Children from about eight years old, and the parents who fly with them, want a first toy quadcopter with propeller guards and a hand-held remote. They fly it in living rooms and, on calm dry days, in the garden. It brushes against walls and furniture, lands hard and is stepped over. The pilot must see from a distance which way it points, and a phone should show a live picture from it. A small toy figure may ride under its belly.

If a rotor is blocked, the motors must stop by themselves. The aircraft's battery comes out for charging on a separate USB lead. The remote runs on AA cells. Battery covers open only with a tool, and opening them leaves no small loose part. Worn drives should be replaceable.

The maker is a toy moulder with hand assembly. A mould may carry at most two side slides, and the benches have screwdrivers, small presses and soldering irons.

| Target or limit | Value |
|---|---|
| Sets a year | 100,000 |
| Payload | 10 g |
| Hover with payload | 7 min, drawing about 13 W |
| Full lift, with payload | at least 1.2 times the weight |
| Aircraft without payload | at most 150 g |
| Aircraft, guards fitted | within 350 × 350 × 120 mm |
| Remote, with all that projects | within 210 × 190 × 70 mm |
| Radio control range outdoors | at least 30 m |
| Fall onto a wooden floor | 1 m, nothing broken |
| Thumb push on a key | 20 N |
| AA cell (IEC LR6) | up to 14.5 × 50.5 mm |
| Toy safety | EN 71-1, EN 62115 |

# The design

**1. Lift sets the weight budget**

I put the set at 345 g. For lift I take the aircraft at 128 g, the upper end of its estimate, so 138 g with payload. Each rotor then carries 0.138 × 9.81 / 4 = 0.34 N in hover. The other load cases are a blocked rotor, a knock on a guard and a 1 m fall.

**2. Large, slow rotors driven through gears**

Small propellers straight on the motors would save the gears. But ideal hover power rises as diameter falls: 55 mm propellers would need about 13 × 135/55 = 32 W, and the flight would last 3 minutes. I choose 135 mm propellers. With the shafts 100 mm from the centre, neighbours are 141 mm apart and their tips pass with 6 mm between them.

Such a propeller needs 4.1 mN·m in hover, at an estimated 4,550 rpm. A 7 × 20 mm coreless motor gives 0.75 mN·m continuously, so it cannot drive one directly. One spur stage, 10 to 65 teeth, solves this:

- Continuous: 0.75 × 6.5 × 0.9 = 4.4 mN·m, against 4.1 needed.
- Peak: 0.96 × 6.5 × 0.9 = 5.6 mN·m, at about 5,350 rpm and 0.48 N of lift.

The continuous margin is thin. It carries 138 × 4.4/4.1 = 148 g in all, so every gram added elsewhere is paid for here.

**3. Guards that are arcs, not rings**

Full rings would shield better. At the same radius they need rotors 171 mm apart, and their extra rim adds about 12 g. That makes 150 g in all, past what the motors hold. Each guard is therefore a 104° arc on the outer side, on three slim spokes. It clears the blade tips by 14 mm. It is polypropylene, which bends and returns.

**4. One carrier holds the whole drive**

Motor and rotor shaft could sit in separate shells, but then the gear centres would depend on how the shells meet. One nylon carrier holds the motor and both bearings, so a single mould sets the 15 mm centre distance. The module is 0.4. The teeth carry 5.6/13 = 0.43 N at full throttle, and 0.65 N for 0.3 s when a rotor is blocked.

The 2 mm stainless shaft runs in two oiled bronze bushes. At full throttle the lower one takes about 0.57 N from the teeth over 2 × 3 mm, or 0.1 MPa. Lift pulls the gear's hub against its lower face. End play is 0.4 mm as moulded, because nylon swells in room air and takes up part of it.

**5. A rotor that comes apart without a puller**

The gear is pressed on the shaft's knurl, against its head. At the top, a 0.8 mm cross pin holds a hexagonal nylon insert. The propeller slides over the insert, shuts the pin in and is held by one screw. The gear stays pressed on its shaft when a motor is changed.

**6. The lower shell carries, the upper one covers**

The lower ABS shell has the four gear cups, battery bay, leg sockets and lamp frames. At its waist an arm bends under only 0.48 N × 71 mm = 34 N·mm, and it is weakest at the air slots beside the lamp, 48 mm from the rotor. The 4.3 mm high strips above them would alone see 0.48 × 48/(2 × 0.9 × 4.3²/6) = 4 MPa, against about 40 for ABS, so a 0.9 mm wall is enough in flight and saves weight. The upper shell closes it with eight screws from below. Four nylon legs plug into the belly and keep its lowest point 37 mm off the floor, which leaves room for the payload. On a plain battery door a toy figure would have to be taped, or tied through the vents. The door therefore has a moulded bar across its two middle vent slots, with an eye of 1.8 × 1.8 mm under each for a thin cord. The mould's core forms the eyes through the slots, without a slide.

**7. Power, and a blocked rotor**

I estimate that a motor takes 1.08 A at 2.98 V in hover, or 3.2 W. With 1.1 W for the electronics that makes 14.0 W, or 3.8 A at 3.7 V. A 500 mAh cell lasts 0.5/3.8 h = 7.9 minutes; with 85% of it used, 6.7, which is too short. The flight board limits each motor to 2 A and stops all four after 0.3 s at that limit. The most the cell gives is 4 × 2 + 0.3 = 8.3 A, through a 9 A plug. The belly switch also cuts the motors' supply. The cell comes out for charging, but its USB lead isn't in the model yet and must be added to the set.

**8. Showing the nose and the view**

Red propellers and red lamps mark the front, black propellers and green lamps the rear; from how far they can be told apart is to be tested. Only the 8 × 8 mm camera head sits in the pod under the nose. Its video board gives off 0.7 W and stands in the vented hull. It sends the picture to a phone by Wi-Fi, which still needs a trial in flight.

**9. A flat remote**

Four AA cells could be stacked two by two. That adds 15 mm, and the stick tops rise from 60 to 75 mm, over the limit. They lie in one row under the board instead. The sticks are 99 mm apart and swing 28° each way against stops in their bought gimbals. The power button has 10 mm of guide, and two feet that land on the switch's case, so a hard push does not end on the plunger alone.

**Making**

- ABS for shells, housings, doors, grips and most keys; nylon for carriers, legs, pinions and hub inserts; acetal for main gears; polypropylene for propellers and guards; polycarbonate for lenses and power button. All are injection moulded, which suits 100,000 sets, with draft along one opening line.
- Slides: two for the carrier's windows, two for the insert's cross hole, one for the camera barrel.
- Rotor shafts: cold headed, knurled, ground and drilled.
- Cell contacts: stamped and nickel plated. Springs: coiled.
- Bought: motors, bushes, hub pins, gimbals, switches, connectors, cells, camera, video board, threaded inserts and screws.

**Wiring**

Each arm carries the motor's pair on one side of the screw bosses and the lamp's pair on the other, to keyed plugs on the flight board. No wire shows outside. The camera's flex is long enough to plug in above the open shell, and folds under the video board.

**Assembly**

1. Press bushes into carriers and pinions onto motors; push in the motors.
2. Press each gear on its shaft, pass it up through the bushes, add insert and pin.
3. Fit camera, lenses, lamps, video board and switch in the lower shell.
4. Screw in the drives from below, then the flight board; plug in the leads.
5. Close the upper shell; add legs, guards and propellers.
6. Plug in the cell outside its bay, tuck in the plug, close the door.
7. In the remote's front, lay keys, board and antenna; fit contacts in the rear; close with the grips; add stick knobs and cells.

**Service**

With the propellers and the upper shell off, the motor unplugged and the carrier out, the cross pin is pushed out and the shaft drops downward. A pin through the cap's hole then pushes out the motor. The shell screws under the legs are reached through the leg roots.

**Check against the brief**

The verdicts are for the model that follows, which has no cages round its rotors.

| Target | Verdict |
|---|---|
| 100,000 a year | moulding and stamping suit it; the labour for some 50 screws a set is to be tested |
| 10 g payload, lift 1.2 times | met by calculation at 3.7 V: 1.92/1.35 = 1.4; on a nearly flat cell to be tested |
| 7 min at about 13 W | missed by calculation: 6.7 min and 14.0 W; a lighter aircraft or more efficient motors must cut the draw, then to be tested |
| 150 g | met by estimate: 128 g; to be weighed |
| 350 × 350 × 120 mm | met: 313 × 313 × 101 |
| 210 × 190 × 70 mm | met: about 182 × 166 × 60 |
| 30 m range | to be tested |
| 1 m fall | to be tested |
| 20 N on a key | stem met for a central push: 20/3.8 = 5 MPa, against about 40 for ABS; push off centre, board and switch to be tested |
| AA cells | met: 15 mm pitch for 14.5; sprung ends, 54.7 − 50.5 = 4.2 mm for springs 7.2 mm long when free |
| Toy safety | missed: a child can reach the blades; covers need a tool and keep their screws; the rest to be tested |

**Weak spots**

- The guards fend off a brush. I estimate that a bump above 0.4 m/s bends a spoke into the blade; the current limit then stops the motors. The aircraft drops, so the cage that must replace each guard, as the next point says, has to stay off the blade in a bump at flying speed; bump tests have to show that it does.
- The rotors are open above, below and toward the body. Whether the arcs satisfy the toy standard must be settled with the test house. Whatever the answer, a child can reach the blades, so each rotor must get a cage too narrow for a finger. It will weigh more than full rings, so rotor spacing, motors and cell have to be worked out again, and with them the verdicts on lift, flight time, weight and size.
- Hover uses 93% of the motors' continuous torque, so motor temperature and life need testing.
- Lift of 1.4 times the weight leaves little for wind; garden flights on calm days must show whether it is enough.

To the buyer: please don't release the set for children until the open rotors and the soft spokes are put right.

design.py (build123d, millimetres) builds the pieces and their assembly, and ends with product, the parts list, where each made piece names the folder of its shop programs. Part 1 of 3:

FILE: design.py
import math
from functools import cache

from build123d import *


DRAFT = 0.7
PRESS = 0.04                                    # interference of a plug in its socket
KNURLED = 0.1                                   # the same under a knurl's crests
STACK = 0.2                                     # play over a piece that two others shut in
SMALL_PILOT, SMALL_CLEAR = 1.1, 1.6             # for 1.4 mm tapping screws
MID_PILOT, MID_CLEAR = 1.4, 1.9                 # for 1.7 mm
LARGE_PILOT, LARGE_CLEAR = 1.8, 2.4             # for 2.2 mm

# Shells. The aircraft's pieces have z = 0 on the seam of the shells; its arms lie along x and y.
SEAM = 66.5
ARM = 100                                       # centre to rotor shaft
NOSE = 225                                      # heading, between the red propellers
WALL = 0.9
ARM_END = 74
WAIST = [(88, 6), (64, 9), (44, 12.8), (29, 17)]                        # along an arm, half width
RIDGE = [(0, 17.5), (16, 16.6), (36, 13.4), (60, 10.2), (95, 7.4)]      # from the centre, height
BELLY = [(0, 13.7), (16, 13.3), (36, 11.6), (60, 8.6), (95, 5.6)]
SHOULDER = 19                                   # widest rounding between rim and crown
VENT_AT, VENT_PITCH, VENT_Y, VENT_SILL, VENT_W, VENT_SLANT = 46.5, 2.8, 8.4, 4, 1.1, 10
GILL_AT, GILL_PITCH, GILL_Y, GILL_SILL = 57.5, 3.2, 5.4, -5.5
PANEL_LINE = [(73, 3.4), (58, 4.3), (56.5, 2.2)]
SHELL_SCREWS, BOSS_D, WELL_D = [(39.5, 5.5), (71, 2)], 3.4, 3.5         # along an arm, height at which the bosses meet
LOCATORS = (33, 52)                             # ribs whose tips locate the upper shell

# Lamps under the arms
LAMP_AT, LENS_L, LENS_W, LENS_SEAT, LENS_DEEP = 60, 13, 5, -5, 5
STRIP_L, STRIP_W, STRIP_T, STRIP_PADS = 12.8, 4.8, 0.8, (-4.1, 0.75)

# Battery bay, flight board and switch, with x toward the nose
BAY_REAR, BAY_FRONT, BAY_HALF, BAY_ROOF, BAY_FLOOR = -26, 18, 13.2, -14, -24.2
BOX_HALF, BOX_FRONT = 14.6, 21
PLINTH_HALF, PLINTH_FRONT, PLINTH_ROUND, PLINTH_Z = 10.2, 28.4, 5.5, -18.5
DOOR_T, TONGUE_W, BAY_RIB, DOOR_SCREW = 1, 9, 9, (-28.6, -5.2)
FIGURE_BAR, FIGURE_GAP = (12, 1.6, 1.4), 1.8    # the bar under the door for a toy figure's cord: length, width, thickness; the room over it
LEAD_END, LEAD_HALF = -28.5, 2.3                # the niche in which the cell's leads rise
LOFT_FRONT, LOFT_HALF, LOFT_ROOF = 14.2, 6, -8.8                        # the pocket over the cell, for the plug and its lead
LOFT_HOLE = (-6.4, -1.2, 3.8)                   # the socket passes it once, when the board goes in: from, to, half width
CELL_SIZE, CELL_AT = (43, 25, 8), -4            # 802540 pouch cell with its protection board
CUSHION, CUSHION_AT = (16, 5, 1.8), -12         # foam over the cell, squeezed by a third
BOARD_SIDE, BOARD_T, BOARD_Z, BOARD_HOLES = 36, 1, -6, (15, 7.5)
SWITCH_SIZE, SWITCH_Y, SWITCH_THROW = (8.6, 4, 3.7), -18.8, 2
SWITCH_Z = BOARD_Z - STACK - SWITCH_SIZE[2]     # the board's edge keeps the switch in its cradle
MOTOR_SOCKETS = [(-13.8, 14.2), (-13.8, -14.2), (13.8, -14.2), (13.8, 14.2)]            # in the order of the arms: +x, +y, -x, -y
LAMP_SOCKETS = [(-7, 15), (-7, -15), (7, -15), (7, 15)]
SWITCH_SOCKET, CAMERA_SOCKET, CELL_PADS, AERIAL_PAD = (0, -15), (0, 15), (-4.5, 0), (16.3, 0)
PH_SIZE, PICO_SIZE, POWER_SIZE = (5.9, 4.5, 6), (4.3, 3.2, 4.2), (7, 4.5, 7)             # JST PH, Molex PicoBlade, BT2.0
POWER_GRIP, CELL_SOCKET = 5, -5

# Captive screw of both battery doors. Its waist slides in a lip of the door, and its thread draws back into a pocket behind the lip
DOOR_INSERT, DOOR_THREAD, DOOR_WAIST = (2.6, 3), (1.6, 2.4), 1.15       # heat-set insert M1.6 and the screw's thread: diameter, length
DOOR_LIP, DOOR_POCKET = (1.3, 1), (1.9, 2.6)    # diameter, length
DOOR_GRIP = DOOR_LIP[1] + DOOR_POCKET[1]

# Pod under the nose
CAMERA_X, CAMERA_SIZE, CAMERA_EYE, BARREL_D, BARREL_X = 25.4, (8, 20.2, 10), -4.8, 7, 32
CAMERA_WALL, CAMERA_BAY, CAMERA_SCREW = 1.2, 8.4, (-1, 7.1)
CAMERA_HEAD, FLEX_SLOT = (4.3, 8, 8), (2, 7.4)
FLEX_BEND, FLEX_FOLD = 1.3, 17                  # the flex's bend radius, and the rear of its fold
VIDEO_SIZE, VIDEO_X, VIDEO_Z, VIDEO_CAN = (0.8, 25, 20), 23, -9.5, (1.7, 18, 14)        # the Wi-Fi board stands in the nose

# Legs: height above the floor, outer face, inner face, from the centre
LEG_ROWS = [(54, 50.3, 29.5), (51, 53.3, 32.5), (46, 57.5, 42), (40, 62, 51), (33, 67, 58.5), (23, 73.2, 66), (12, 78.6, 72.3), (0, 82.8, 76.6)]
LEG_TOP = LEG_ROWS[0][0]
LEG_HALF, LEG_WALL, TOE, FOOT_HALF, FOOT_H = 3.1, 1.2, 85.6, 5.3, 2.6
LEG_CREASE, CREASE_DEEP = [(50, 53.5), (52.6, 49.5), (54, 44.2), (57, 39.5), (61, 34.8), (71, 18.4), (76.5, 5)], 0.25   # from the centre, height
LEG_SCREW, TENON_H, TENON_PLAY, LEG_RIBS = 33, 7.5, 0.1, range(43, 68, 4)
SOCKET_WALL, SOCKET_WEBS = 1.1, (36, 43)

# Drive: z from the seam, x outward from the rotor shaft. Gears
MODULE, WHEEL_TEETH, PINION_TEETH, SHIFT, BACKLASH = 0.4, 65, 10, 0.4, 0.08
OFFSET = MODULE * (WHEEL_TEETH + PINION_TEETH) / 2
POD_R, POD_TAIL_R, POD_H, CUP_H = 16.5, 7, 4.5, 11
NECK = [(ARM_END - ARM + 0.2, 7.7, 9), (-18, 6.7, 8.7), (-13.5, 4.6, 7)]                # x, half width, height
TOWER_D, TOWER_H, SPIRE_D, SPIRE_H = 8.2, 8.5, 5.6, 12
CAP_D, CAP_H, CAP_HOLE, CAP_SLOT = 10.8, 16, 1.2, (2.4, 8.8, 13)                        # the slot's width, sill and head
MOTOR_D, MOTOR_L, MOTOR_Z, MOTOR_SHAFT, CRUSH_RIBS = 7, 20, -6.5, 1, (0, 130, -130)
CRUSH, MOTOR_STOP, MOTOR_KNURL = 0.05, 3.05, 0.035                                      # a rib's bite; radius of the ledge under the can; height of the crests
CARRIER_SCREW = (-14.2, 5.05)
BUSH_D, BUSH_L, BUSH_Z, BUSH_PRESS = 4, 3, -6.2, 0.1    # the seat stays tight when its nylon has swollen in room air
SHAFT_D, SHAFT_HEAD, SHAFT_TOP, END_PLAY = 2, (3.4, 0.8), 20.6, 0.4     # end play as moulded; the nylon of tower and insert swells into it
JOURNAL_D, WHEEL_SEAT = 1.97, (SHAFT_D + KNURLED, 3)    # the seat's diameter and length
WHEEL_Z, WHEEL_W, WHEEL_HUB, PINION_Z, PINION_W = -9.5, 2.4, 4.4, -9.6, 2.8
PINION_NOSE, MOTOR_TIP = (2.4, 0.8), -9.8       # the nose's diameter and length; where the motor's shaft ends
INSERT_Z, INSERT_FLANGE, INSERT_AF, INSERT_TOP = SPIRE_H + END_PLAY / 2, (4.8, 1.9), 3.4, 25
HUB_PIN, HUB_PIN_Z = (0.8, 3), 18.8             # ISO 2338 cross pin, and its height
HUB_PIN_HOLE, HUB_PIN_SEAT = 0.85, 0.79         # its holes in shaft and insert

# Propeller: z = 0 on top of the hub
PROP_D, PROP_Z, HUB_D, HUB_WEB = 135, 31.5, 5.5, 1.2
LEADING, ROOT_HALF, TRAILING = 5.7, 4.2, [(21, -15.4), (67.5, -4.6)]
BLADE_PITCH = [(0, 4), (6, 17), (14, 24), (24, 24), (46, 19), (70, 14)]                 # radius, degrees
BLADE_THICK, CAMBER = (1.3, 0.8), 0.05                                                  # at root and tip; rise for each mm of chord
PROP_POSE = (68, 12, 40, 2)

# Guard: its slim spokes are springs, and give to a knock
SPOKE = [(14, 6.1), (22, 4.7), (32, 3.8), (43, 4.5), (54, 7), (64, 11.5), (73, 18.4), (79, 25.4), (83.7, 32.2)]     # radius, height
SPOKE_ANGLE, SPOKE_SHIFT = 50, 1.4
RIM_SECTION, RIM_SLOPE = (5.8, 1.7), 56
EYE_R, SIDE_EYE, EYE_D, EYE_H, EYE_POST, EYE_CAP = 14.2, (13, 56), 4.4, 3.4, 2.4, 0.7

# Remote: x across, y toward the antenna, z = 0 on the table
REMOTE_AT, REMOTE_TURN = (-191, -144), 38
CASE_WALL, FACE = 1.6, 42.5
SPLIT_REAR, SPLIT_TIP = (64, 30), (-64, 8.5)    # y and z of the seam, which droops along the grips
# Sections of the right half: inner rim, outer rim, top, bottom, width of the inner and the outer rounding
CASE = [((0, -24), (0, 63.5), FACE, 11, 13, 12), ((13, -24), (23, 64), FACE, 11, 13, 12),
        ((25, -24), (45, 64), FACE, 11, 13, 14), ((34, -24.5), (62, 56.5), FACE, 11, 14, 17),
        ((40, -25.5), (74, 39), FACE, 9.5, 16, 23), ((45, -28), (81, 18), 41.5, 6, 19, 28),
        ((50.5, -33), (86.5, -3), 37.5, 2, 19, 24), ((55.5, -40), (90, -23), 32, 0.2, 16, 19),
        ((60, -48), (91, -39), 26, 0.1, 14, 15), ((64.5, -55), (90.5, -51), 20, 1, 11.5, 12),
        ((70, -60.5), (87, -58.5), 14.5, 3.5, 7.5, 7.5), ((74, -62.8), (83.5, -61.8), 12, 5.5, 4, 4),
        ((77.5, -63.5), (80.5, -63.2), 9.5, 7.5, 1.2, 1.2)]
GRIP_SEAM = [(36, -33), (44, -27), (50, -22), (55.5, -13), (58, -4), (61, 6), (65.5, 13), (72, 16.5), (82, 17), (98, 14)]
GRIP_GAP = 0.12
LAP_ROOT, LAP_REACH, LAP_PLAY, LAP_T = 2.5, 2, 0.1, 1.1                                 # the front's ledge under the edge of each grip
CREST, CREST_DEEP = [(0, 19.5), (8, 21.5), (14, 28.5), (18, 39), (24, 50), (33, 58), (40, 68)], 0.4
PAD_AT, PAD_D, PAD_KEY_D, PAD_RIB, PAD_TOP, PAD_REACH = (25.2, 0), 27.5, 9.3, 1, 44.3, 9.6
PAD_RING = 32.6
KEYS_AT, KEY_D, KEY_TOP, ISLAND = [(47.3, 9.5), (48.3, -4.3)], 7.6, 46.5, (11, 44.3)
POWER_AT, POWER_D, POWER_TOP, POWER_DISH = (0, 31), 17, 45, 1.5
LED_AT, LED_HOLE, BEZEL = (0, 0), 5, (8, 43.3)
KEY_PLAY, KEY_STOP, FLANGE_T, KEY_STEM = 0.2, 38, 1, 2.2                                # the keys' flanges lie under sleeves that end at KEY_STOP
POWER_STOP, FLANGE_PLAY = 32.5, 0.4             # the wide button has a long sleeve; no sum of tolerances holds a switch down
FLANGE_TOP, POWER_FLANGE = KEY_STOP - FLANGE_PLAY, POWER_STOP - FLANGE_PLAY
STICK_AT, PIVOT_Z, STICK_SWING = (49.7, 35), 33, 28
DOME_R, DOME_ANGLE, DOME_FLAT, STICK_WINDOW = 16.3, 72, 16, (22.6, 5.5)
COLLAR = [(12, 46.2), (16, FACE), (18, 37)]
KNOB_D, KNOB_UNDER, KNOB_TOP, KNOB_SEAT, KNOB_TEETH, STEM_D = 20.5, 22.5, 27, 21, 28, 6
KNOB_PIPS, PIP_R, PIP_D = 14, 4.2, 0.8
GIMBAL, YOKE, LEVER_D, LEVER_FLAT, LEVER_TOP = (16, 4), (12, 7, 2), 4, 3.2, 14.4
STUB_Z, STUB_D, STUB_TIP, STUB_BASE, STUB_FLANGE = 30, (9.6, 8.4), 102, (22, 10.4, 67), (58.2, 59.6)
STUB_LIP, STUB_RIBS, STUB_NOTCH = 0.8, (-6, 0, 6), 20   # the flange over the base, the ribs that seat it, and the slope of their notches
# Inside the remote
PANEL_TOP, PANEL_T = 26, 1.6
TACT_SIZE, LATCH_SIZE, LATCH_HELD = (4.5, 3, 7, 0.25), (7, 7, 12, 2.5), 1.5             # side, case, height, travel; where the latch holds
PANEL = [(52, -15.5), (60, -4), (64, 30), (64, 42), (55, 50)]
PANEL_SCREWS, PANEL_PROPS = [(36, 19), (41, -12), (28, 46)], [(49.7, 35), (12, 15)]
PANEL_SOCKET, PANEL_AERIAL = (0, -3), (9, 47.5)
CASE_SCREWS = [(18, -19.2, 23), (30, 55.5, 28)]                                         # x, y, height at which the bosses meet
GRIP_SCREWS = [(69, -9, 26), (76, -44, 14)]
BOSS_SOCKET = (4.8, 1.5)                        # it locates a boss on its well: diameter, depth
HOLD_HALF, HOLD_FRONT, HOLD_REAR = 41, -16, 52                                          # the battery box
AA_D, AA_L, AA_PITCH, AA_FRONT, AA_Z, AA_ROOF = 14.3, 50.3, 15, -11.9, 9.2, 16.8        # IEC LR6, 49.2 to 50.5 long
HATCH_HALF, HATCH_FRONT, HATCH_TONGUE, HATCH_SCREW, HATCH_BOSS = 37.5, -12.6, 34.8, 48.8, 5.6
HATCH_SEAT = CASE_WALL + DOOR_GRIP
CONTACT_T, CONTACT_LOW, CONTACT_SLOT, CONTACT_BUTTON, TAB = 0.3, 1.8, 0.8, (2.7, 0.9), (2.4, 4.5)
CONTACT_HIGH, CONTACT_TRIM, CONTACT_HOLE = AA_ROOF - CONTACT_LOW, 1.5, (1.5, 12.6)
BARB = (0.4, 11, 13)                            # height, shoulder, end of the ramp
SPRING_D, SPRING_WIRE, SPRING_COILS, SPRING_FREE, SPRING_L = 5.6, 0.5, 3, 7.2, 4.4      # 4.4 N as fitted, 2.7 N on the shortest cell


def post(x, y, root, tip, d, draft=DRAFT):
    """A round boss or cored hole along z, d across at its tip and drafted toward its root."""
    high = abs(tip - root)
    return Solid.make_cone(d / 2 + high * math.tan(math.radians(draft)), d / 2, high, Plane((x, y, root), x_dir=(0.8, 0.6, 0), z_dir=(0, 0, tip - root)))


def rod(x, y, z0, z1, d):
    return Solid.make_cylinder(d / 2, abs(z1 - z0), Plane((x, y, min(z0, z1))))


def block(x0, x1, y0, y1, root, tip, draft=DRAFT):
    """A rib, pad or pocket along z, sized at its tip and drafted toward its root."""
    more = abs(tip - root) * math.tan(math.radians(draft))
    (x0, x1), (y0, y1) = sorted((x0, x1)), sorted((y0, y1))
    wedge = Solid.make_wedge(x1 - x0, abs(tip - root), y1 - y0, -more, -more, x1 - x0 + more, y1 - y0 + more)
    return Plane((x0, y1 if root > tip else y0, tip), x_dir=(1, 0, 0), z_dir=(0, -1 if root > tip else 1, 0)).location * wedge


def polar(radius, angle):
    return radius * math.cos(math.radians(angle)), radius * math.sin(math.radians(angle))


def on_arms(*solids):
    return [s.rotate(Axis.Z, a) for a in range(0, 360, 90) for s in solids]


def to_nose(*solids):
    return [s.rotate(Axis.Z, NOSE) for s in solids]


def paired(places):
    """Each place of the remote's right half, and its mirror image."""
    return [(side * p[0], *p[1:]) for p in places for side in (1, -1)]


def level(rows, x):
    """Height at x of a smooth curve through rows, which starts level."""
    pts = [(-rows[1][0], rows[1][1]), *rows, (2 * rows[-1][0] - rows[-2][0], 2 * rows[-1][1] - rows[-2][1])]
    k = max(i for i in range(1, len(pts) - 2) if pts[i][0] <= x)
    (x0, z0), (x1, z1), (x2, z2), (x3, z3) = pts[k - 1:k + 3]
    t, a, b = (x - x1) / (x2 - x1), (z2 - z0) / (x2 - x0) * (x2 - x1), (z3 - z1) / (x3 - x1) * (x2 - x1)
    return z1 + a * t + (3 * (z2 - z1) - 2 * a - b) * t ** 2 + (a + b - 2 * (z2 - z1)) * t ** 3


def shoulder(rim, crown, full, rise=0.0):
    """The rounding from a rim, which it leaves with 3 degrees of draft, up or down to a crown."""
    high, across = Vector(0, 0, crown.Z - rim.Z), Vector(crown.X - rim.X, crown.Y - rim.Y, 0)
    lean = across.normalized() * high.length * math.tan(math.radians(3))
    return Edge.make_bezier(rim, rim + (high + lean) * full, crown - (across + Vector(0, 0, rise * across.length)) * full, crown)


@cache
def hull(side, inset=0.0):
    """The X-shaped body above (1) or below (-1) the seam; with an inset, the room in it, which runs past the seam. One eighth is lofted from the arm's end to the waist."""
    rim = Edge.make_spline([Vector(x, y) for x, y in WAIST] + [Vector(y, x) for x, y in WAIST[::-1]])
    end, base, sections = (ARM_END if side > 0 else ARM - OFFSET) + bool(inset), Vector(0, 0, -side * inset), []
    top = lambda p: Vector(p.X, p.Y, side * (level(RIDGE if side > 0 else BELLY, math.hypot(p.X, p.Y)) - inset))
    for k in range(11):
        t = 0.5 - (0.5 - (WAIST[0][0] - end) / rim.length) * (1 - k / 10) * (1 - k / 22)
        normal = (rim % t).rotate(Axis.Z, 90)
        start = rim @ t + normal * inset
        start = start if k else Vector(end, start.Y)
        inward = Vector(normal.X * min(k / 4, 1), normal.Y).normalized()
        reach = -start.Y / inward.Y
        wide = ((0.88 * reach) ** -4 + (SHOULDER - inset) ** -4) ** -0.25
        crown = [top(start + inward * (wide + (reach - wide) * i / 3)) for i in range(4)]
        rise = (top(start + inward * (wide + 0.1)).Z - crown[0].Z) / 0.1
        sections.append(Wire([shoulder(start + base, crown[0], 0.58, rise), Edge.make_spline(crown, parameters=[0, 1, 2, 3])]))
    eighth = Shell.make_loft(sections)
    foot, corner = eighth.edges().sort_by(Axis.Z, reverse=side < 0)[0], sections[0] @ 0
    sill = Edge.make_line(corner, (corner.X, -corner.Y, corner.Z))
    arm = [*eighth.faces(), *eighth.mirror(Plane.XZ).faces(), Face(Wire([*sections[0].edges(), *sections[0].mirror(Plane.XZ).edges(), sill]))]
    floor = Face(Wire.combine([e.rotate(Axis.Z, a) for a in range(0, 360, 90) for e in (foot, sill, foot.mirror(Plane.XZ))], 1e-4)[0])
    return Solid(Shell([floor, *(f.rotate(Axis.Z, a) for a in range(0, 360, 90) for f in arm)])).fix()


def split_z(y):
    """Height of the remote's seam."""
    (y0, z0), (y1, z1) = SPLIT_REAR, SPLIT_TIP
    return z0 + (z1 - z0) * ((y0 - y) / (y0 - y1)) ** 3


@cache
def beyond_seam(side, lift=0.0):
    """All that lies above (1) or below (-1) the remote's seam."""
    line = [Vector(-130, y, split_z(y) + lift) for y in range(-90, 91, 10)]
    far = [Vector(-130, y, side * 100) for y in (90, -90)]
    outline = Wire([Edge.make_spline(line), *Wire.make_polygon([line[-1], *far, line[0]], close=False).edges()])
    return Solid.extrude(Face(outline), (260, 0, 0))


@cache
def case(side, inset=0.0):
    """The gamepad's face (1) or back (-1), one loft from grip to grip that runs a little past the seam; with an inset, the room in it."""
    rows = [((-a[0], a[1]), (-b[0], b[1]), *rest) for a, b, *rest in CASE[:0:-1]] + CASE
    sections = []
    for k in range(bool(inset), len(rows) - bool(inset)):
        before, row, after = rows[max(k - 1, 0)], rows[k], rows[min(k + 1, len(rows) - 1)]
        inner, outer = (Vector(row[i]) + (Vector(after[i]) - Vector(before[i])).normalized().rotate(Axis.Z, turn) * inset for i, turn in ((0, 90), (1, -90)))
        column = 2 if side > 0 else 3
        run = (Vector(after[0]) + Vector(after[1]) - Vector(before[0]) - Vector(before[1])).length / 2
        z = row[column] - side * inset * min(math.hypot(1, (after[column] - before[column]) / run), 1.5)
        across = (outer - inner) / (Vector(row[1]) - Vector(row[0])).length
        crowns = [Vector(p.X, p.Y, z) for p in (inner + across * row[4], outer - across * row[5])]
        rims = [Vector(p.X, p.Y, split_z(p.Y) - side * (1 + inset / 2)) for p in (inner, outer)]
        sections.append(Wire([shoulder(rims[0], crowns[0], 0.6), Edge.make_line(*crowns), shoulder(rims[1], crowns[1], 0.6), Edge.make_line(*rims[::-1])]))
    return Solid.make_loft(sections)


def teardrop(radius, tail, z=0.0):
    """The pod's plan: a circle round the rotor shaft and a smaller one round the motor."""
    angle = 90 + math.degrees(math.asin((radius - tail) / OFFSET))
    with BuildSketch(Plane.XY.offset(z)) as plan:
        with BuildLine():
            head = CenterArc((0, 0), radius, -angle, 2 * angle)
            back = CenterArc((-OFFSET, 0), tail, angle, 360 - 2 * angle)
            Line(head @ 1, back @ 0)
            Line(back @ 1, head @ 0)
        make_face()
    return plan.sketch


@cache
def pod(radius, tail, start, end, taper, edge):
    """The dome or the cup of a pod, or the room in it."""
    with BuildPart() as part:
        extrude(teardrop(radius, tail, start), amount=end - start, taper=taper)
        fillet(part.faces().sort_by(Axis.Z)[-1 if end > start else 0].edges(), edge)
    return part.part.solid()


def vents():
    """Three slanted slots in each flank of each arm."""
    slot = block(-VENT_W / 2, VENT_W / 2, 0, 7, 16, VENT_SILL, 1.5)
    flank = [Pos(VENT_AT + k * VENT_PITCH, VENT_Y - k * 0.45) * Rot(0, 0, VENT_SLANT) * slot for k in (-1, 0, 1)]
    return on_arms(*flank, *(s.mirror(Plane.XZ) for s in flank))


def make_upper_shell():
    with BuildSketch() as lines:
        with BuildLine():
            Polyline(*PANEL_LINE)
            offset(amount=0.25)
        make_face()
    groove = Solid.extrude(lines.face(), (0, 0, 15)) - hull(1, 0.2)
    with BuildPart() as part:
        add(hull(1))
        add(hull(1, WALL), mode=Mode.SUBTRACT)
        add(vents() + on_arms(groove, groove.mirror(Plane.XZ)), mode=Mode.SUBTRACT)
        # Screw bosses, and the posts that hold the lamps down
        add(on_arms(*(post(x, 0, level(RIDGE, x) - 0.6, seat, BOSS_D) for x, seat in SHELL_SCREWS), post(LAMP_AT, 0, level(RIDGE, LAMP_AT) - 0.6, LENS_SEAT + WALL + STRIP_T + STACK, 1.6)))
        # A rib over each side of the video board
        ribs = [block(VIDEO_X - 1.5, VIDEO_X + 1.5, y - 0.45, y + 0.45, RIDGE[0][1], VIDEO_Z + VIDEO_SIZE[2] + STACK) for y in (VIDEO_SIZE[1] / 3, -VIDEO_SIZE[1] / 3)]
        add([rib & hull(1, WALL / 2) for rib in to_nose(*ribs)])
        add(on_arms(*(post(x, 0, seat, level(RIDGE, x) - WALL - 0.3, MID_PILOT - 0.1, 0.5) for x, seat in SHELL_SCREWS)), mode=Mode.SUBTRACT)
    return part.part


def gills():
    """Four slots on each side of each lamp."""
    flank = [block(x - VENT_W / 2, x + VENT_W / 2, GILL_Y - k * 0.45, 12, -13, GILL_SILL - k * 0.1 + 1, 1.5) for k in (-1.5, -0.5, 0.5, 1.5) for x in [GILL_AT + k * GILL_PITCH]]
    return on_arms(*flank, *(s.mirror(Plane.XZ) for s in flank))


def oval(length, width, root, tip, draft=DRAFT):
    """A round-ended pad or pocket along z, sized at its tip."""
    more = 2 * abs(tip - root) * math.tan(math.radians(draft))
    with BuildPart() as part:
        with BuildSketch(Plane.XY.offset(root)):
            SlotOverall(length + more, width + more)
        extrude(amount=tip - root, taper=draft)
    return part.part.solid()


def tenon(more, low, high):
    """A leg's root, more larger all round, between two heights over its shoulder; z from the floor."""
    _, outer, inner = LEG_ROWS[0]
    return Solid.make_loft([leg_section(LEG_TOP + z, outer + grown, inner - grown, LEG_HALF + grown) for z in (low, high) for grown in [more - z * math.tan(math.radians(DRAFT))]], ruled=True)


def loft_rooms(more=0.0):
    """The pocket over the cell and the niche behind it, more larger all round"""
    return [block(BAY_REAR + 0.3 - more, LOFT_FRONT + more, -LOFT_HALF - more, LOFT_HALF + more, BAY_ROOF - 0.5 + more, LOFT_ROOF + more),
            block(LEAD_END - more, BAY_REAR + 1, -LEAD_HALF - more, LEAD_HALF + more, BAY_ROOF if more else BAY_FLOOR - 2, LOFT_ROOF + more, 0.5)]


def belly_pockets():
    """What opens to the underside of the lower shell: battery bay, screw wells, pilots and sockets"""
    roof, (long, wide, _) = LEG_TOP + TENON_H - SEAM, SWITCH_SIZE
    return [*to_nose(block(BAY_REAR + 0.1, BAY_FRONT - 0.1, -BAY_HALF, BAY_HALF, BAY_FLOOR - 2, BAY_ROOF), *loft_rooms(),
                     rod(*DOOR_SCREW, BAY_FLOOR - 1, BAY_FLOOR + DOOR_INSERT[1] + 1, DOOR_INSERT[0]),
                     block(-long / 2, long / 2, SWITCH_Y - wide / 2, SWITCH_Y + wide / 2, BAY_ROOF, SWITCH_Z - WALL, 3)),
            *on_arms(*(post(x, 0, root, seat - WALL, WELL_D - 0.1, 0.5) for (x, seat), root in zip(SHELL_SCREWS, (roof - 1, -CUP_H))),
                     Pos(0, 0, -SEAM) * tenon(TENON_PLAY, -1, TENON_H), rod(LEG_SCREW, 0, roof - 1, roof + 4.8, SMALL_PILOT))]


def plinth(inset=0.0):
    """The camera's seat under the nose; with an inset, the room in it."""
    with BuildPart() as part:
        with BuildSketch(Plane.XY.offset(PLINTH_Z + inset)) as plan:
            with Locations((BAY_FRONT + inset, 0)):
                Rectangle(PLINTH_FRONT - BAY_FRONT - 2 * inset, 2 * (PLINTH_HALF - inset), align=(Align.MIN, Align.CENTER))
            fillet(plan.vertices().group_by(Axis.X)[-1], PLINTH_ROUND - inset)
        extrude(amount=-2.5 - PLINTH_Z - 1.5 * inset, taper=-DRAFT)
    return part.part.solid()


CAMERA_SCREWS = [(CAMERA_SCREW[0], side * CAMERA_SCREW[1]) for side in (1, -1)]
FLEX_X = VIDEO_X + VIDEO_SIZE[0] / 2 + 0.5


def shell_rooms(inset):
    """What is hollow from above in the lower shell, beside the hull itself: gear cups, the tub over the bay, the roof of the niche, the camera's plinth."""
    cup = Pos(ARM, 0) * pod(POD_R - 0.3 - inset + 0.06, POD_TAIL_R - 0.3 - inset + 0.06, 1, inset - CUP_H, 3.5, 0.4)
    return [*on_arms(cup),
            *to_nose(block(BAY_REAR - WALL + inset, BOX_FRONT - inset, inset - BOX_HALF, BOX_HALF - inset, -2, BAY_ROOF + inset), plinth(inset),
                     block(LEAD_END - WALL + inset, BAY_REAR + 1, inset - LEAD_HALF - WALL, LEAD_HALF + WALL - inset, -2, LOFT_ROOF + inset))]


def shell_pockets():
    """The pockets for the door's tongue, the switch and the lenses, and the hollow of the door's boss, which the core forms."""
    long, wide, _ = SWITCH_SIZE
    return [*to_nose(block(BAY_FRONT - 2.5, BOX_FRONT - WALL, -TONGUE_W / 2 - 0.2, TONGUE_W / 2 + 0.2, -8, BAY_FLOOR - 0.05),
                     block(-long / 2 - 0.1, long / 2 + 0.1, SWITCH_Y - wide / 2 - 0.1, SWITCH_Y + wide / 2 + 0.1, -4, SWITCH_Z, 0.5),
                     post(*DOOR_SCREW, -2, BAY_FLOOR + DOOR_INSERT[1] + 1 + WALL, DOOR_INSERT[0] - 0.3, 0.5)),
            *on_arms(Pos(LAMP_AT, 0) * oval(LENS_L - 0.4, LENS_W - 0.4, LENS_SEAT + 1, -11, 3))]


def locators():
    """Ribs along the rim. Their tips stand above the seam, just inside the upper shell."""
    rim = Edge.make_spline([Vector(x, y) for x, y in WAIST] + [Vector(y, x) for x, y in WAIST[::-1]])
    steps = [(WAIST[0][0] - x) / rim.length for x in LOCATORS]
    rib = block(-0.45, 0.45, 0.3, 2.4, -9, 0) + block(-0.44, 0.44, WALL + 0.25, 2.39, -0.5, 1.2)
    return [Plane(rim @ t, x_dir=rim % t, z_dir=(0, 0, 1)).location * rib for t in (*steps, 0.5, *(1 - t for t in steps))]


def make_lower_shell():
    roof, (long, wide, _), well = LEG_TOP + TENON_H - SEAM, SWITCH_SIZE, WELL_D + 2 * WALL - 0.1
    outside = block(-ARM, ARM, -ARM, ARM, -30, -0.3, 0) - hull(-1, WALL / 2)
    with BuildPart() as part:
        add(hull(-1))
        add(on_arms(Pos(ARM, 0) * pod(POD_R - 0.3, POD_TAIL_R - 0.3, 0, -CUP_H, 3.5, 1)))
        # Battery box with the sill and boss for its door, and the camera's plinth
        add(to_nose(block(BAY_REAR - WALL, BOX_FRONT, -BOX_HALF, BOX_HALF, -3, BAY_FLOOR), block(BAY_FRONT, BOX_FRONT - 0.1, 0.1 - BOX_HALF, BOX_HALF - 0.1, BAY_FLOOR + 0.5, BAY_FLOOR - DOOR_T),
                    block(LEAD_END - WALL - 0.15, BAY_REAR, DOOR_SCREW[1], LEAD_HALF + WALL + 0.15, -3, BAY_FLOOR), plinth(), post(*DOOR_SCREW, -3, BAY_FLOOR, DOOR_INSERT[0] + 2, 0.5)))
        add([hull(-1, WALL), *shell_rooms(WALL)], mode=Mode.SUBTRACT)
        # Leg sockets with their webs, screw wells, lens frames, locating ribs, a ledge under each motor and the switch's cradle
        add(on_arms(Pos(0, 0, -SEAM) * tenon(TENON_PLAY + SOCKET_WALL, 0, TENON_H + SOCKET_WALL), post(LEG_SCREW, 0, roof, roof + 5.7, 3),
                    block(ARM - OFFSET - POD_TAIL_R + 1.4, ARM - OFFSET - MOTOR_STOP, -WALL / 2, WALL / 2, WALL / 2 - CUP_H, MOTOR_Z - 0.1, 0)))
        add(to_nose(block(-long / 2 - 1, long / 2 + 1, SWITCH_Y - wide / 2 - 1, SWITCH_Y + wide / 2 + 1, BAY_ROOF, BOARD_Z - 1))[0] - outside)
        # The hood over the plug's pocket, and a slotted guide for each edge of the video board
        thick, half = VIDEO_SIZE[0] / 2 + 0.1, VIDEO_SIZE[1] / 2 + 0.1
        guide = block(VIDEO_X - thick - 1, VIDEO_X + thick + 1, half - 1.3, half + 1, BAY_ROOF, -1) - block(VIDEO_X - thick, VIDEO_X + thick, 0, half, 0, VIDEO_Z, 0.5)
        add([*to_nose(loft_rooms(WALL)[0]), *(s - outside for s in to_nose(guide, guide.mirror(Plane.XZ)))])
        inside = [*(post(x, 0, root, seat, well, 0.5) for (x, seat), root in zip(SHELL_SCREWS, (roof, -CUP_H))),
                  *(block(x - 0.42, x + 0.42, -WAIST[-1][1], WAIST[-1][1], BAY_ROOF, roof + SOCKET_WALL - 0.1, 0.5) for x in SOCKET_WEBS),
                  Pos(LAMP_AT, 0) * oval(LENS_L + 2, LENS_W + 2, -11, LENS_SEAT), *locators()]
        add(on_arms(*(s - outside for s in inside)))
        add(to_nose(*(post(sx * BOARD_HOLES[0], sy * BOARD_HOLES[1], BAY_ROOF + 0.5, BOARD_Z, 3.1) for sx in (1, -1) for sy in (1, -1)),
                    *(post(CAMERA_X + x, y, PLINTH_Z + 0.5, PLINTH_Z + 5.5, 3.8) for x, y in CAMERA_SCREWS)))
        add(belly_pockets() + shell_pockets() + gills(), mode=Mode.SUBTRACT)
        add(to_nose(*(post(sx * BOARD_HOLES[0], sy * BOARD_HOLES[1], BOARD_Z, BOARD_Z - 6, SMALL_PILOT - 0.1, 0.5) for sx in (1, -1) for sy in (1, -1)),
                    *(rod(CAMERA_X + x, y, PLINTH_Z - 1, PLINTH_Z + 4.6, SMALL_PILOT) for x, y in CAMERA_SCREWS),
                    block(*LOFT_HOLE[:2], -LOFT_HOLE[2], LOFT_HOLE[2], LOFT_ROOF - 1, LOFT_ROOF + 2, 0),
                    block(FLEX_X - FLEX_SLOT[0] / 2, FLEX_X + FLEX_SLOT[0] / 2, -FLEX_SLOT[1] / 2, FLEX_SLOT[1] / 2, PLINTH_Z - 1, PLINTH_Z + 2, 0),
                    block(-SWITCH_THROW / 2 - 1, SWITCH_THROW / 2 + 1, SWITCH_Y - 1, SWITCH_Y + 1, SWITCH_Z - 2, SWITCH_Z + 1, 0)), mode=Mode.SUBTRACT)
        # Spoked floors under the gears, with the carriers' screw holes
        with BuildSketch(Plane.XY.offset(-CUP_H)) as floor:
            Circle(12)
            Circle(4.2, mode=Mode.SUBTRACT)
            with PolarLocations(8, 5, 180):
                Rectangle(10, 2.2, mode=Mode.SUBTRACT)
            fillet(floor.vertices(), 1)
            Circle(SHAFT_HEAD[0] / 2 + 0.7)
            with Locations((-OFFSET, 0)):
                Circle(PINION_NOSE[0] / 2 + 0.4)
            with Locations(CARRIER_SCREW, (CARRIER_SCREW[0], -CARRIER_SCREW[1])):
                Circle(SMALL_CLEAR / 2)
        add(on_arms(*(Pos(ARM, 0) * s for s in extrude(amount=WALL + 0.1, mode=Mode.PRIVATE).solids())), mode=Mode.SUBTRACT)
        add(on_arms(*(rod(x, 0, seat - WALL - 0.5, seat + 1, MID_CLEAR) for x, seat in SHELL_SCREWS)), mode=Mode.SUBTRACT)
    return part.part


def screw_trap(x, y, seat):
    """The lip and the pocket that keep a door's screw, whose head bears at the height seat. The thread is driven through the lip once"""
    return [rod(x, y, seat, seat + DOOR_GRIP, DOOR_LIP[0]), rod(x, y, seat + DOOR_LIP[1], seat + DOOR_GRIP, DOOR_POCKET[0])]


def make_battery_door():
    """Its tongue slides over the sill, a captive screw holds its ear, and the cell lies on its ribs"""
    with BuildPart() as part:
        with BuildSketch(Plane.XY.offset(-DOOR_T)) as plan:
            with Locations((BAY_REAR - WALL, 0)):
                Rectangle(BAY_FRONT - 0.2 - BAY_REAR + WALL, 2 * BOX_HALF - 0.2, align=(Align.MIN, Align.CENTER))
            fillet(plan.vertices(), 0.8)
            with Locations((LEAD_END - WALL, DOOR_SCREW[1])):
                Rectangle(BAY_REAR - LEAD_END + WALL, LEAD_HALF + WALL - DOOR_SCREW[1], align=Align.MIN)
            with Locations(DOOR_SCREW):
                Circle(2.4)
            with GridLocations(6, 0, 4, 1):
                SlotOverall(14, 2, rotation=90, mode=Mode.SUBTRACT)
        extrude(amount=DOOR_T)
        add(post(*DOOR_SCREW, -DOOR_T / 2, -DOOR_GRIP, DOOR_POCKET[0] + 2, 2))
        add(screw_trap(*DOOR_SCREW, -DOOR_GRIP), mode=Mode.SUBTRACT)
        add(block(BAY_FRONT - 2.2, BAY_FRONT + 1.6, -TONGUE_W / 2, TONGUE_W / 2, 0, DOOR_T, 0))
        for y in (BAY_RIB, -BAY_RIB):
            add(block(BAY_REAR + 4, BAY_FRONT - 2, y - 0.5, y + 0.5, 0, DOOR_T, 0))
        # A bar across the two middle slots; the core reaches through them and leaves an eye under each
        long, wide, thick = FIGURE_BAR
        add(block(-long / 2, long / 2, -wide / 2, wide / 2, -DOOR_T, -DOOR_T - FIGURE_GAP - thick, 3))
        add([block(x - 0.9, x + 0.9, -2, 2, 0, -DOOR_T - FIGURE_GAP) for x in (3, -3)], mode=Mode.SUBTRACT)
    return part.part


def neck(inset=0.0):
    """The carrier's half of the arm; with an inset, the tunnel for the motor's leads."""
    rows = [(NECK[0][0] - 1, *NECK[0][1:]), (-OFFSET - 4.4, *NECK[1][1:])] if inset else NECK
    sections = []
    for x, half, high in rows:
        rims, crown = [Vector(x, side * (half - inset), -inset) for side in (1, -1)], Vector(x, 0, high - inset)
        sections.append(Wire([shoulder(rims[0], crown, 0.6), shoulder(rims[1], crown, 0.6), Edge.make_line(*rims)]))
    return Solid.make_loft(sections, ruled=True)


EYES = [(EYE_R, 0), polar(*SIDE_EYE), polar(SIDE_EYE[0], -SIDE_EYE[1])]


def cap_slots():
    """The windows through which the motor's can shows, one on each side."""
    wide, sill, head = CAP_SLOT
    slot = Pos(-OFFSET, 0, (sill + head) / 2) * Rot(-90, 0, 0) * block(-wide / 2, wide / 2, (sill - head) / 2, (head - sill) / 2, CAP_D / 2 + 1, MOTOR_D / 2 - 0.5, 1)
    return [slot, slot.mirror(Plane.XZ)]


def make_carrier():
    motor, legs = -OFFSET, [(CARRIER_SCREW[0], side * CARRIER_SCREW[1]) for side in (1, -1)]
    with BuildPart() as part:
        add([pod(POD_R, POD_TAIL_R, 0, POD_H, 5, 3.2), neck(), Pos(motor / 2, 0) * oval(OFFSET + TOWER_D, TOWER_D, POD_H - 0.5, TOWER_H, 2)])
        add([post(motor, 0, 1, CAP_H, CAP_D, 1), post(0, 0, TOWER_H - 0.5, SPIRE_H, SPIRE_D, 1), *(post(x, y, 1, POD_H, 4) for x, y in EYES[:1])])
        fillet(part.faces().sort_by(Axis.Z)[-1].edges(), 0.6)
        add([post(x, y, POD_H - 0.7, POD_H + EYE_H - EYE_CAP - 0.1, EYE_POST, 0.5) for x, y in EYES[1:]])
        add([pod(POD_R - 0.8, POD_TAIL_R - 0.8, -1, POD_H - 0.9, 5, 2.4), neck(0.9), block(motor + 5.2, -3.3, -3.1, 3.1, 0, TOWER_H - 0.9, 2)], mode=Mode.SUBTRACT)
        roof = block(-ARM, ARM, -ARM, ARM, 0.5, CAP_H, 0) - pod(POD_R - 0.4, POD_TAIL_R - 0.4, -1, POD_H - 0.45, 5, 2.8)
        # Bearing tube, motor sleeve, screw legs, guard boss and locating lugs
        add([post(0, 0, POD_H - 0.5, BUSH_Z, SPIRE_D), post(motor, 0, POD_H - 0.5, MOTOR_Z, MOTOR_D + 1.9), *(post(x, y, POD_H, WALL - CUP_H, 2.9, 0.6) - roof for x, y in legs),
             block(motor + 3.8, -2.4, -0.4, 0.4, TOWER_H - 0.5, MOTOR_Z + 2), post(EYE_R, 0, POD_H - 0.5, 0, 2.9)])
        for angle in (30, 100, -100, -30):
            add([s.rotate(Axis.Z, angle) - roof for s in (block(13.6, POD_R - 0.7, -0.45, 0.45, POD_H, 0), block(13.5, POD_R - 1.5, -0.5, 0.5, POD_H, -1.2))])
        # The motor's bore has draft; three straight crush ribs grip the can, and a pin through the cap's hole pushes a worn motor out
        top, seat = MOTOR_Z + MOTOR_L, BUSH_D - BUSH_PRESS
        ribs = [block(MOTOR_D / 2 - CRUSH, MOTOR_D, -0.2, 0.2, MOTOR_Z + 0.5, top + 1, 0).rotate(Axis.Z, angle) for angle in CRUSH_RIBS]
        bore = Pos(motor, 0) * post(0, 0, MOTOR_Z, top, MOTOR_D + 0.1, 0.6).cut(*ribs)
        add([rod(0, 0, BUSH_Z, BUSH_Z + BUSH_L, seat), rod(0, 0, SPIRE_H - BUSH_L, SPIRE_H, seat), post(0, 0, BUSH_Z, SPIRE_H - 1, SHAFT_D + 0.6),
             post(0, 0, BUSH_Z, BUSH_Z + 0.3, seat - 0.1, 35), post(0, 0, SPIRE_H, SPIRE_H - 0.3, seat - 0.1, 35),
             bore, post(motor, 0, MOTOR_Z, MOTOR_Z + 1.5, MOTOR_D - 0.15, 10), rod(motor, 0, MOTOR_Z, CAP_H - 0.9, MOTOR_D - 1.4),
             block(motor - 4.6, motor, -1.1, 1.1, MOTOR_Z - 1, CAP_H - 0.9, 0.6), *cap_slots(), rod(motor, 0, top, CAP_H, CAP_HOLE),
             *(post(x, y, WALL - CUP_H, WALL - CUP_H + 5, SMALL_PILOT - 0.1, 0.5) for x, y in legs), rod(EYE_R, 0, 0, POD_H, SMALL_PILOT)], mode=Mode.SUBTRACT)
    return part.part


def involute(teeth, shift, backlash, first):
    """A spur gear's outline, 20 degree pressure angle, with a tooth at the angle first."""
    pitch, pressure = MODULE * teeth / 2, math.radians(20)
    base, tip, root = pitch * math.cos(pressure), pitch + MODULE * (1 + shift), pitch - MODULE * (1.25 - shift)
    roll = lambda r: math.tan(a := math.acos(min(base / r, 1))) - a
    half = lambda r: math.degrees((MODULE * (math.pi / 2 + 2 * shift * math.tan(pressure)) - backlash) / (2 * pitch) + roll(pitch) - roll(r))
    low, edges = max(base, root), []
    for k in range(teeth):
        at = lambda r, side, tooth=k: Vector(polar(r, first + 360 * tooth / teeth + side * half(r)))
        for side in (-1, 1):
            edges.append(Edge.make_three_point_arc(at(low, side), at(0.6 * low + 0.4 * tip, side), at(tip, side)))
            edges += [Edge.make_line(at(root, side), at(low, side))] if root < base else []
        edges += [Edge.make_line(at(tip, -1), at(tip, 1)), Edge.make_line(at(root, 1), at(root, -1, k + 1))]
    return Face(Wire(edges))


def make_main_gear():
    """Pressed over the knurl against the shaft's head, which takes the lift"""
    hub = BUSH_Z - END_PLAY / 2 - WHEEL_Z
    with BuildPart() as part:
        extrude(involute(WHEEL_TEETH, -SHIFT, BACKLASH, 180), amount=WHEEL_W, dir=(0, 0, 1))
        add(post(0, 0, WHEEL_W, 0.9, MODULE * WHEEL_TEETH - 3.4, 2), mode=Mode.SUBTRACT)
        add(post(0, 0, 0.5, hub, WHEEL_HUB - 0.4, 2))
        with BuildSketch():
            Circle((WHEEL_SEAT[0] - KNURLED) / 2)
            with PolarLocations(6.8, 6):
                Circle(2.6)
        extrude(amount=hub, mode=Mode.SUBTRACT)
        add(post(0, 0, 0, 0.3, SHAFT_D - 0.2, 35), mode=Mode.SUBTRACT)
    return part.part


def make_pinion():
    """Pressed on until the motor's shaft meets the floor of its bore"""
    wide, long = PINION_NOSE
    with BuildPart() as part:
        extrude(involute(PINION_TEETH, SHIFT, 0, 180 / PINION_TEETH), amount=PINION_W, dir=(0, 0, 1))
        add(post(0, 0, 0, -long, wide - 0.1, 3))
        add([rod(0, 0, MOTOR_TIP - PINION_Z, PINION_W, MOTOR_SHAFT - 0.01), post(0, 0, PINION_W, PINION_W - 0.3, MOTOR_SHAFT - 0.1, 35)], mode=Mode.SUBTRACT)
    return part.part


def shaft_profile(journal, stock=0.0):
    """With stock on the end, and the journal as thick as the gear's seat, it is the headed blank."""
    (head, thick), (seat, long), end = SHAFT_HEAD, WHEEL_SEAT, SHAFT_TOP - WHEEL_Z
    step = [(seat / 2, long), (journal / 2, long)] if journal < seat else []
    return [(0, -thick), (head / 2 - 0.2, -thick), (head / 2, 0.2 - thick), (head / 2, 0), (seat / 2, 0), *step,
            (journal / 2, end - 0.3 - (journal - JOURNAL_D)), (JOURNAL_D / 2 - 0.15 - stock / 2, end + stock), (0, end + stock)]


def across(d, z, reach):
    """A pin or hole along y."""
    return Solid.make_cylinder(d / 2, 2 * reach, Plane((0, -reach, z), z_dir=(0, 1, 0)))


def make_rotor_shaft():
    """Knurled under the head for the gear, ground to diameter and length, and drilled across for the hub's pin"""
    with BuildPart() as part:
        with BuildSketch(Plane.XZ):
            Polygon(*shaft_profile(JOURNAL_D), align=None)
        revolve(axis=Axis.Z)
        add(across(HUB_PIN_HOLE, HUB_PIN_Z - WHEEL_Z, SHAFT_D), mode=Mode.SUBTRACT)
    return part.part


def make_hub_insert():
    """The floor of the bore stops on the shaft's end and sets the end play."""
    wide, thick = INSERT_FLANGE
    with BuildPart() as part:
        add(post(0, 0, thick, 0, wide - 0.2, 3))
        with BuildSketch(Plane.XY.offset(thick)):
            RegularPolygon(INSERT_AF / 2, 6, major_radius=False)
        extrude(amount=INSERT_TOP - INSERT_Z - thick, taper=0.5)
        add([rod(0, 0, 0, SHAFT_TOP - INSERT_Z, SHAFT_D), post(0, 0, 0, 0.4, SHAFT_D - 0.1, 30), rod(0, 0, 0, INSERT_TOP - INSERT_Z, SMALL_PILOT),
             across(HUB_PIN_SEAT, HUB_PIN_Z - INSERT_Z, INSERT_AF)], mode=Mode.SUBTRACT)
    return part.part


def blade_skin(hand, drop=0.0, under=None):
    """A twisted, cambered plate along +x, wider than the blade that is cut from it. hand: 1 anticlockwise from above, -1 clockwise."""
    sections, (root, tip), end = [], BLADE_THICK, BLADE_PITCH[-1][0] - 1
    for x in (end * k / 15 for k in range(16)):
        pitch, thick = math.radians(level(BLADE_PITCH, x)), root + (tip - root) * x / end
        height = lambda y: -0.15 + (y - LEADING) * math.tan(pitch) - CAMBER * pitch * (y - LEADING) * (y - TRAILING[0][1] * (1 - x / end / 2)) / 2.5
        top = [Vector(x, hand * y, height(y) - drop * thick) for y in (-18, -5, 8)]
        low = [Vector(p.X, p.Y, under or p.Z - thick) for p in top]
        sections.append(Wire([Edge.make_bezier(top[0], 2 * top[1] - (top[0] + top[2]) / 2, top[2]), Edge.make_line(top[2], low[2]),
                              Edge.make_bezier(low[2], 2 * low[1] - (low[0] + low[2]) / 2, low[0]), Edge.make_line(low[0], top[0])]))
    return Solid.make_loft(sections)


def make_propeller(hand):
    foot, seat = INSERT_Z + INSERT_FLANGE[1] - PROP_Z, INSERT_TOP + 0.1 - PROP_Z
    with BuildSketch(Plane.XY.offset(-15)) as plan:
        corners = [(0.5, -ROOT_HALF), *TRAILING, (PROP_D / 2, LEADING), (5, LEADING), (0.5, ROOT_HALF)]
        Polygon(*[(x, hand * y) for x, y in corners][::hand], align=None)
        fillet(plan.vertices().group_by(Axis.X)[-1], 4.4)
        fillet(plan.vertices().filter_by(lambda v: v.X in (TRAILING[0][0], 5)), 4)
    blade = blade_skin(hand) & Solid.extrude(plan.sketch.face(), (0, 0, 20))
    with BuildPart() as part:
        add([post(0, 0, -2.6, 0, 2 * ROOT_HALF - 0.4, 6), post(0, 0, -1, foot, HUB_D - 0.1, 0.5)])
        add([blade, blade.rotate(Axis.Z, 180)])
        add([post(0, 0, 1, seat + HUB_WEB, 3.2), rod(0, 0, seat, 0, SMALL_CLEAR)], mode=Mode.SUBTRACT)
        with BuildSketch(Plane.XY.offset(foot)):
            RegularPolygon(INSERT_AF / 2 + 0.04, 6, major_radius=False)
        extrude(amount=seat - foot, taper=0.5, mode=Mode.SUBTRACT)
    return part.part

def make_propeller_ccw():
    return make_propeller(1)


def make_propeller_cw():
    return make_propeller(-1)


def spoke(flare):
    """A guard's spoke along +x. It widens into the rim on the sides that flare names (1, -1)."""
    path, sections = Edge.make_spline([Vector(r, 0, z) for r, z in SPOKE]), []
    for t, thick, more in ((0, 2.7, 0), (0.14, 2.7, 0), (0.28, 2.6, 0), (0.42, 2.6, 0), (0.56, 2.5, 0), (0.69, 2.4, 0), (0.8, 2.2, 0), (0.87, 2, 0.05), (0.92, 1.7, 0.6), (0.955, 1.5, 1.9), (0.985, 1.4, 4.4)):
        left, right = (1.05 + more * (side in flare) - 0.3 * (side not in flare and t > 0.95) for side in (1, -1))
        with BuildSketch(Plane(path @ t, x_dir=(0, 1, 0), z_dir=path % t)) as section:
            with Locations(((left - right) / 2, 0)):
                RectangleRounded(left + right, thick, 0.55)
        sections.append(section.sketch.face().outer_wire())
    return Solid.make_loft(sections)


def make_guard():
    span = SPOKE_ANGLE + math.degrees((SPOKE_SHIFT + 1.35) / SPOKE[-1][0])
    spokes = [spoke((1, -1)), *(Rot(0, 0, side * SPOKE_ANGLE) * Pos(0, side * SPOKE_SHIFT) * spoke((-side,)) for side in (1, -1))]
    with BuildPart() as part:
        with BuildSketch(Plane.XZ.rotated((0, 0, -span))):
            with Locations(SPOKE[-1]):
                SlotOverall(*RIM_SECTION, rotation=RIM_SLOPE)
        revolve(axis=Axis.Z, revolution_arc=2 * span)
        with BuildSketch():
            with BuildLine():
                outer = CenterArc((0, 0), SPOKE[-1][0] + 2.2, 0.1 - span, 2 * span - 0.2)
                Polyline(outer @ 1, (0, 0), outer @ 0)
            plan = make_face()
            fillet(plan.vertices().filter_by(lambda v: v.X > 1), 3.2)
        extrude(amount=SPOKE[-1][1] + 5, mode=Mode.INTERSECT)
        # The foot: an arc that ties the three eyes
        with BuildSketch(Plane.XY.offset(POD_H)):
            with BuildLine():
                ThreePointArc(polar(EYE_R, SIDE_EYE[1]), (EYE_R + 0.4, 0), polar(EYE_R, -SIDE_EYE[1]))
                offset(amount=0.8)
            make_face()
        extrude(amount=2)
        add([*spokes, *(post(x, y, POD_H, POD_H + EYE_H, EYE_D - 0.2, 2) for x, y in EYES)])
        add([rod(0, 0, 0, POD_H, 2 * POD_R + 1), *(rod(x, y, POD_H, POD_H + EYE_H - EYE_CAP, EYE_POST + 0.12) for x, y in EYES[1:]),
             rod(EYE_R, 0, POD_H, POD_H + EYE_H, SMALL_CLEAR), rod(EYE_R, 0, POD_H + 1.2, POD_H + EYE_H, 2.9)], mode=Mode.SUBTRACT)
    return part.part


def leg_section(z, outer, inner, half):
    nose = [Vector(outer - half * 0.8, -half, z), Vector(outer, 0, z), Vector(outer - half * 0.8, half, z)]
    return Wire([Edge.make_three_point_arc(*nose), *Wire.make_polygon([nose[2], (inner, half, z), (inner, -half, z), nose[0]], close=False).edges()])


def leg_body(inset=0.0):
    """The leg before its inner face is cut; with an inset, the channel in it."""
    return Solid.make_loft([leg_section(z - inset, outer - inset * (0.6 + 0.4 * (z < 30)), inner - 14 - inset, LEG_HALF - inset + (LEG_TOP - z) * 0.011) for z, outer, inner in LEG_ROWS])


def leg_arch(lift=0.0):
    """All that lies inside and under the leg's inner face."""
    line = [Vector(inner + lift, -40, z + lift) for z, _, inner in LEG_ROWS[1:]]
    corners = [line[-1], (line[-1].X, -40, -40), (-20, -40, -40), (-20, -40, LEG_TOP + 0.4 - 2 * lift), (LEG_ROWS[0][2] + lift, -40, LEG_TOP + 0.4 - 2 * lift), (LEG_ROWS[0][2] + lift, -40, LEG_TOP - 2 + lift), line[0]]
    return Solid.extrude(Face(Wire([Edge.make_spline(line), *Wire.make_polygon(corners, close=False).edges()])), (0, 80, 0))


def leg_hollow(inset):
    """The channel and the room in the root, less the cross ribs that keep the channel from twisting open."""
    arch = [(inner, z) for z, _, inner in LEG_ROWS]
    ribs = [block(x - 0.32, x + 0.32, -FOOT_HALF, FOOT_HALF, LEG_TOP + TENON_H, level(arch, x) - 2, 0.5) for x in LEG_RIBS]
    return (leg_body(inset) + tenon(-inset, -3, TENON_H - inset)).cut(*ribs)


def leg_relief():
    """Outside a crease down each flank, the leg's back is set in a little."""
    line = [Vector(x, -FOOT_HALF, z) for x, z in LEG_CREASE]
    corners = [line[-1], (TOE, -FOOT_HALF, line[-1].Z + 1), (TOE, -FOOT_HALF, line[0].Z), line[0]]
    back = Solid.extrude(Face(Wire([Edge.make_spline(line), *Wire.make_polygon(corners, close=False).edges()])), (0, 2 * FOOT_HALF, 0))
    return back - leg_body(CREASE_DEEP)


def make_leg():
    heel, top = LEG_ROWS[-1][2] - 3, LEG_TOP + TENON_H
    with BuildPart() as part:
        add([leg_body() - leg_relief(), Solid.make_loft([leg_section(0, TOE, heel, FOOT_HALF), leg_section(FOOT_H / 2, TOE - 0.1, heel, FOOT_HALF - 0.1), leg_section(FOOT_H, TOE - 1.6, heel, FOOT_HALF - 1)], ruled=True)])
        add(leg_arch(), mode=Mode.SUBTRACT)
        # The root plugs into the belly; it has a hole for its own screw, and one through which the shell's screw is reached
        add(tenon(0, 0, TENON_H))
        add([leg_hollow(LEG_WALL), rod(LEG_SCREW, 0, top - 2, top, SMALL_CLEAR), rod(SHELL_SCREWS[0][0], 0, top - 2, top, WELL_D - 0.1)], mode=Mode.SUBTRACT)
    return part.part


def make_lens():
    """A hollow boat that hangs by its flange in the frame under an arm; the lamp strip lies in the flange's rim"""
    with BuildPart() as part:
        add(oval(LENS_L - 0.5, LENS_W - 0.5, 0, -LENS_DEEP, 3))
        fillet(part.faces().sort_by(Axis.Z)[0].edges(), 1.8)
        add(oval(LENS_L + 2.1, LENS_W + 2.1, 0, WALL + STRIP_T))
        add([oval(LENS_L - 2.7, LENS_W - 2.6, WALL + 0.1, 1.5 - LENS_DEEP, 3), oval(STRIP_L + 0.2, STRIP_W + 0.2, WALL + STRIP_T, WALL)], mode=Mode.SUBTRACT)
    return part.part


def make_lamp_strip():
    with BuildPart() as part:
        with BuildSketch():
            SlotOverall(STRIP_L, STRIP_W)
        extrude(amount=STRIP_T)
    return part.part


def make_flight_board():
    with BuildPart() as part:
        with BuildSketch():
            RectangleRounded(BOARD_SIDE, BOARD_SIDE, 1.5)
            with GridLocations(2 * BOARD_HOLES[0], 2 * BOARD_HOLES[1], 2, 2):
                Circle(SMALL_CLEAR / 2, mode=Mode.SUBTRACT)
        extrude(amount=BOARD_T)
    return part.part


def along_x(solid, z):
    return Pos(0, 0, z) * Rot(0, 90, 0) * solid


def camera_bay(inset=0.0):
    long, _, deep = CAMERA_SIZE
    return block(CAMERA_WALL - long / 2 - inset, long / 2 - CAMERA_WALL + inset, -CAMERA_BAY / 2 - inset, CAMERA_BAY / 2 + inset, 1, CAMERA_WALL - deep - inset, 1)


def camera_bore():
    return along_x(post(0, 0, BARREL_X - CAMERA_X + 1, CAMERA_SIZE[0] / 2 - CAMERA_WALL, 3.6, 8), CAMERA_EYE)


def make_camera_housing():
    """The camera's bay opens to the plinth, the screw wells on each side of it open downward."""
    long, wide, deep = CAMERA_SIZE
    with BuildPart() as part:
        with BuildSketch():
            RectangleRounded(long + 0.3, wide + 0.3, 1.2)
        extrude(amount=-deep, taper=1)
        add(along_x(post(0, 0, long / 2 - 0.6, BARREL_X - CAMERA_X, BARREL_D - 0.4, 3), CAMERA_EYE))
        wells = [block(CAMERA_WALL - long / 2, long / 2 - CAMERA_WALL, side * (CAMERA_BAY / 2 + 1.3), side * (wide / 2 - 1.3), -deep - 1, -CAMERA_WALL, 0.6) for side in (1, -1)]
        add([camera_bay(), camera_bore(), *wells, *(rod(x, y, -2, 0, SMALL_CLEAR) for x, y in CAMERA_SCREWS)], mode=Mode.SUBTRACT)
    return part.part


@cache
def grip_side(side, gap):
    """All that lies on the grip's side of a face that runs gap beside its seam, toward the body. The face leans that way by the draft."""
    way, lean = Vector(-side, 1).normalized(), math.tan(math.radians(DRAFT))
    line = [Vector(side * x, y, -2) + way * (gap - lean * FACE) for x, y in GRIP_SEAM]
    corners = [line[-1], (side * (110 - gap), line[-1].Y, -2), (side * (110 - gap), gap - 80, -2), (line[0].X, gap - 80, -2), line[0]]
    outline = Wire([Edge.make_spline(line), *Wire.make_polygon(corners, close=False).edges()])
    return Solid.extrude(Face(outline), (Vector(0, 0, 1) + way * lean) * 70)


def both_grips(gap):
    return [grip_side(side, gap) for side in (1, -1)]


@cache
def case_half(side):
    return case(side) & beyond_seam(side)


@cache
def round_case(side):
    """What lies outside the middle of a half's wall: bosses and ribs are trimmed by it."""
    return beyond_seam(side, 0.3 * side) - case(side, CASE_WALL / 2)


def case_bosses(places):
    return [post(x, y, FACE, seat, 4.6) - round_case(1) for x, y, seat in places]


def ceiling(x, y):
    return max(p.Z for p, _ in case(1, CASE_WALL).find_intersection_points(Axis((x, y, 0), (0, 0, 1))))


def case_pilots(places):
    """Cored down to the wall, so that the face does not sink."""
    return [post(x, y, ceiling(x, y) - 0.8, seat, LARGE_PILOT, -0.5) for x, y, seat in places]


def stub_slot(y0, y1, more):
    """The antenna's base block between y0 and y1, more larger all round."""
    with BuildSketch(Plane.XZ.offset(-y0)) as outline:
        with Locations((0, STUB_Z)):
            SlotOverall(STUB_BASE[0] + 2 * more, STUB_BASE[1] + 2 * more)
    return Solid.extrude(outline.sketch.face(), (0, y1 - y0, 0))


def stub_rib(side):
    """With three gussets it backs the antenna's flange. Three notched ribs lead the flange's edge in and seat it, so that the closed halves hold the stub fast"""
    back, root, tip = STUB_FLANGE[0] - 1.6, STUB_Z + side * 20, STUB_Z + side * 3
    gussets = [block(x - 0.62, x + 0.62, back - 4.5, back + 0.5, root, tip + side * 0.2, 0.5) for x in STUB_RIBS]
    notch = block(-STUB_BASE[0] / 2, STUB_BASE[0] / 2, *STUB_FLANGE, STUB_Z, STUB_Z + side * (STUB_BASE[1] / 2 + STUB_LIP), STUB_NOTCH)
    seats = [block(x - 0.5, x + 0.5, back + 0.8, STUB_BASE[2], root, tip + side * 0.2, 0.5) - notch for x in STUB_RIBS]
    return block(-9, 9, back, STUB_FLANGE[0] - 0.3, root, tip, 0.5).fuse(*gussets, *seats) - round_case(side)
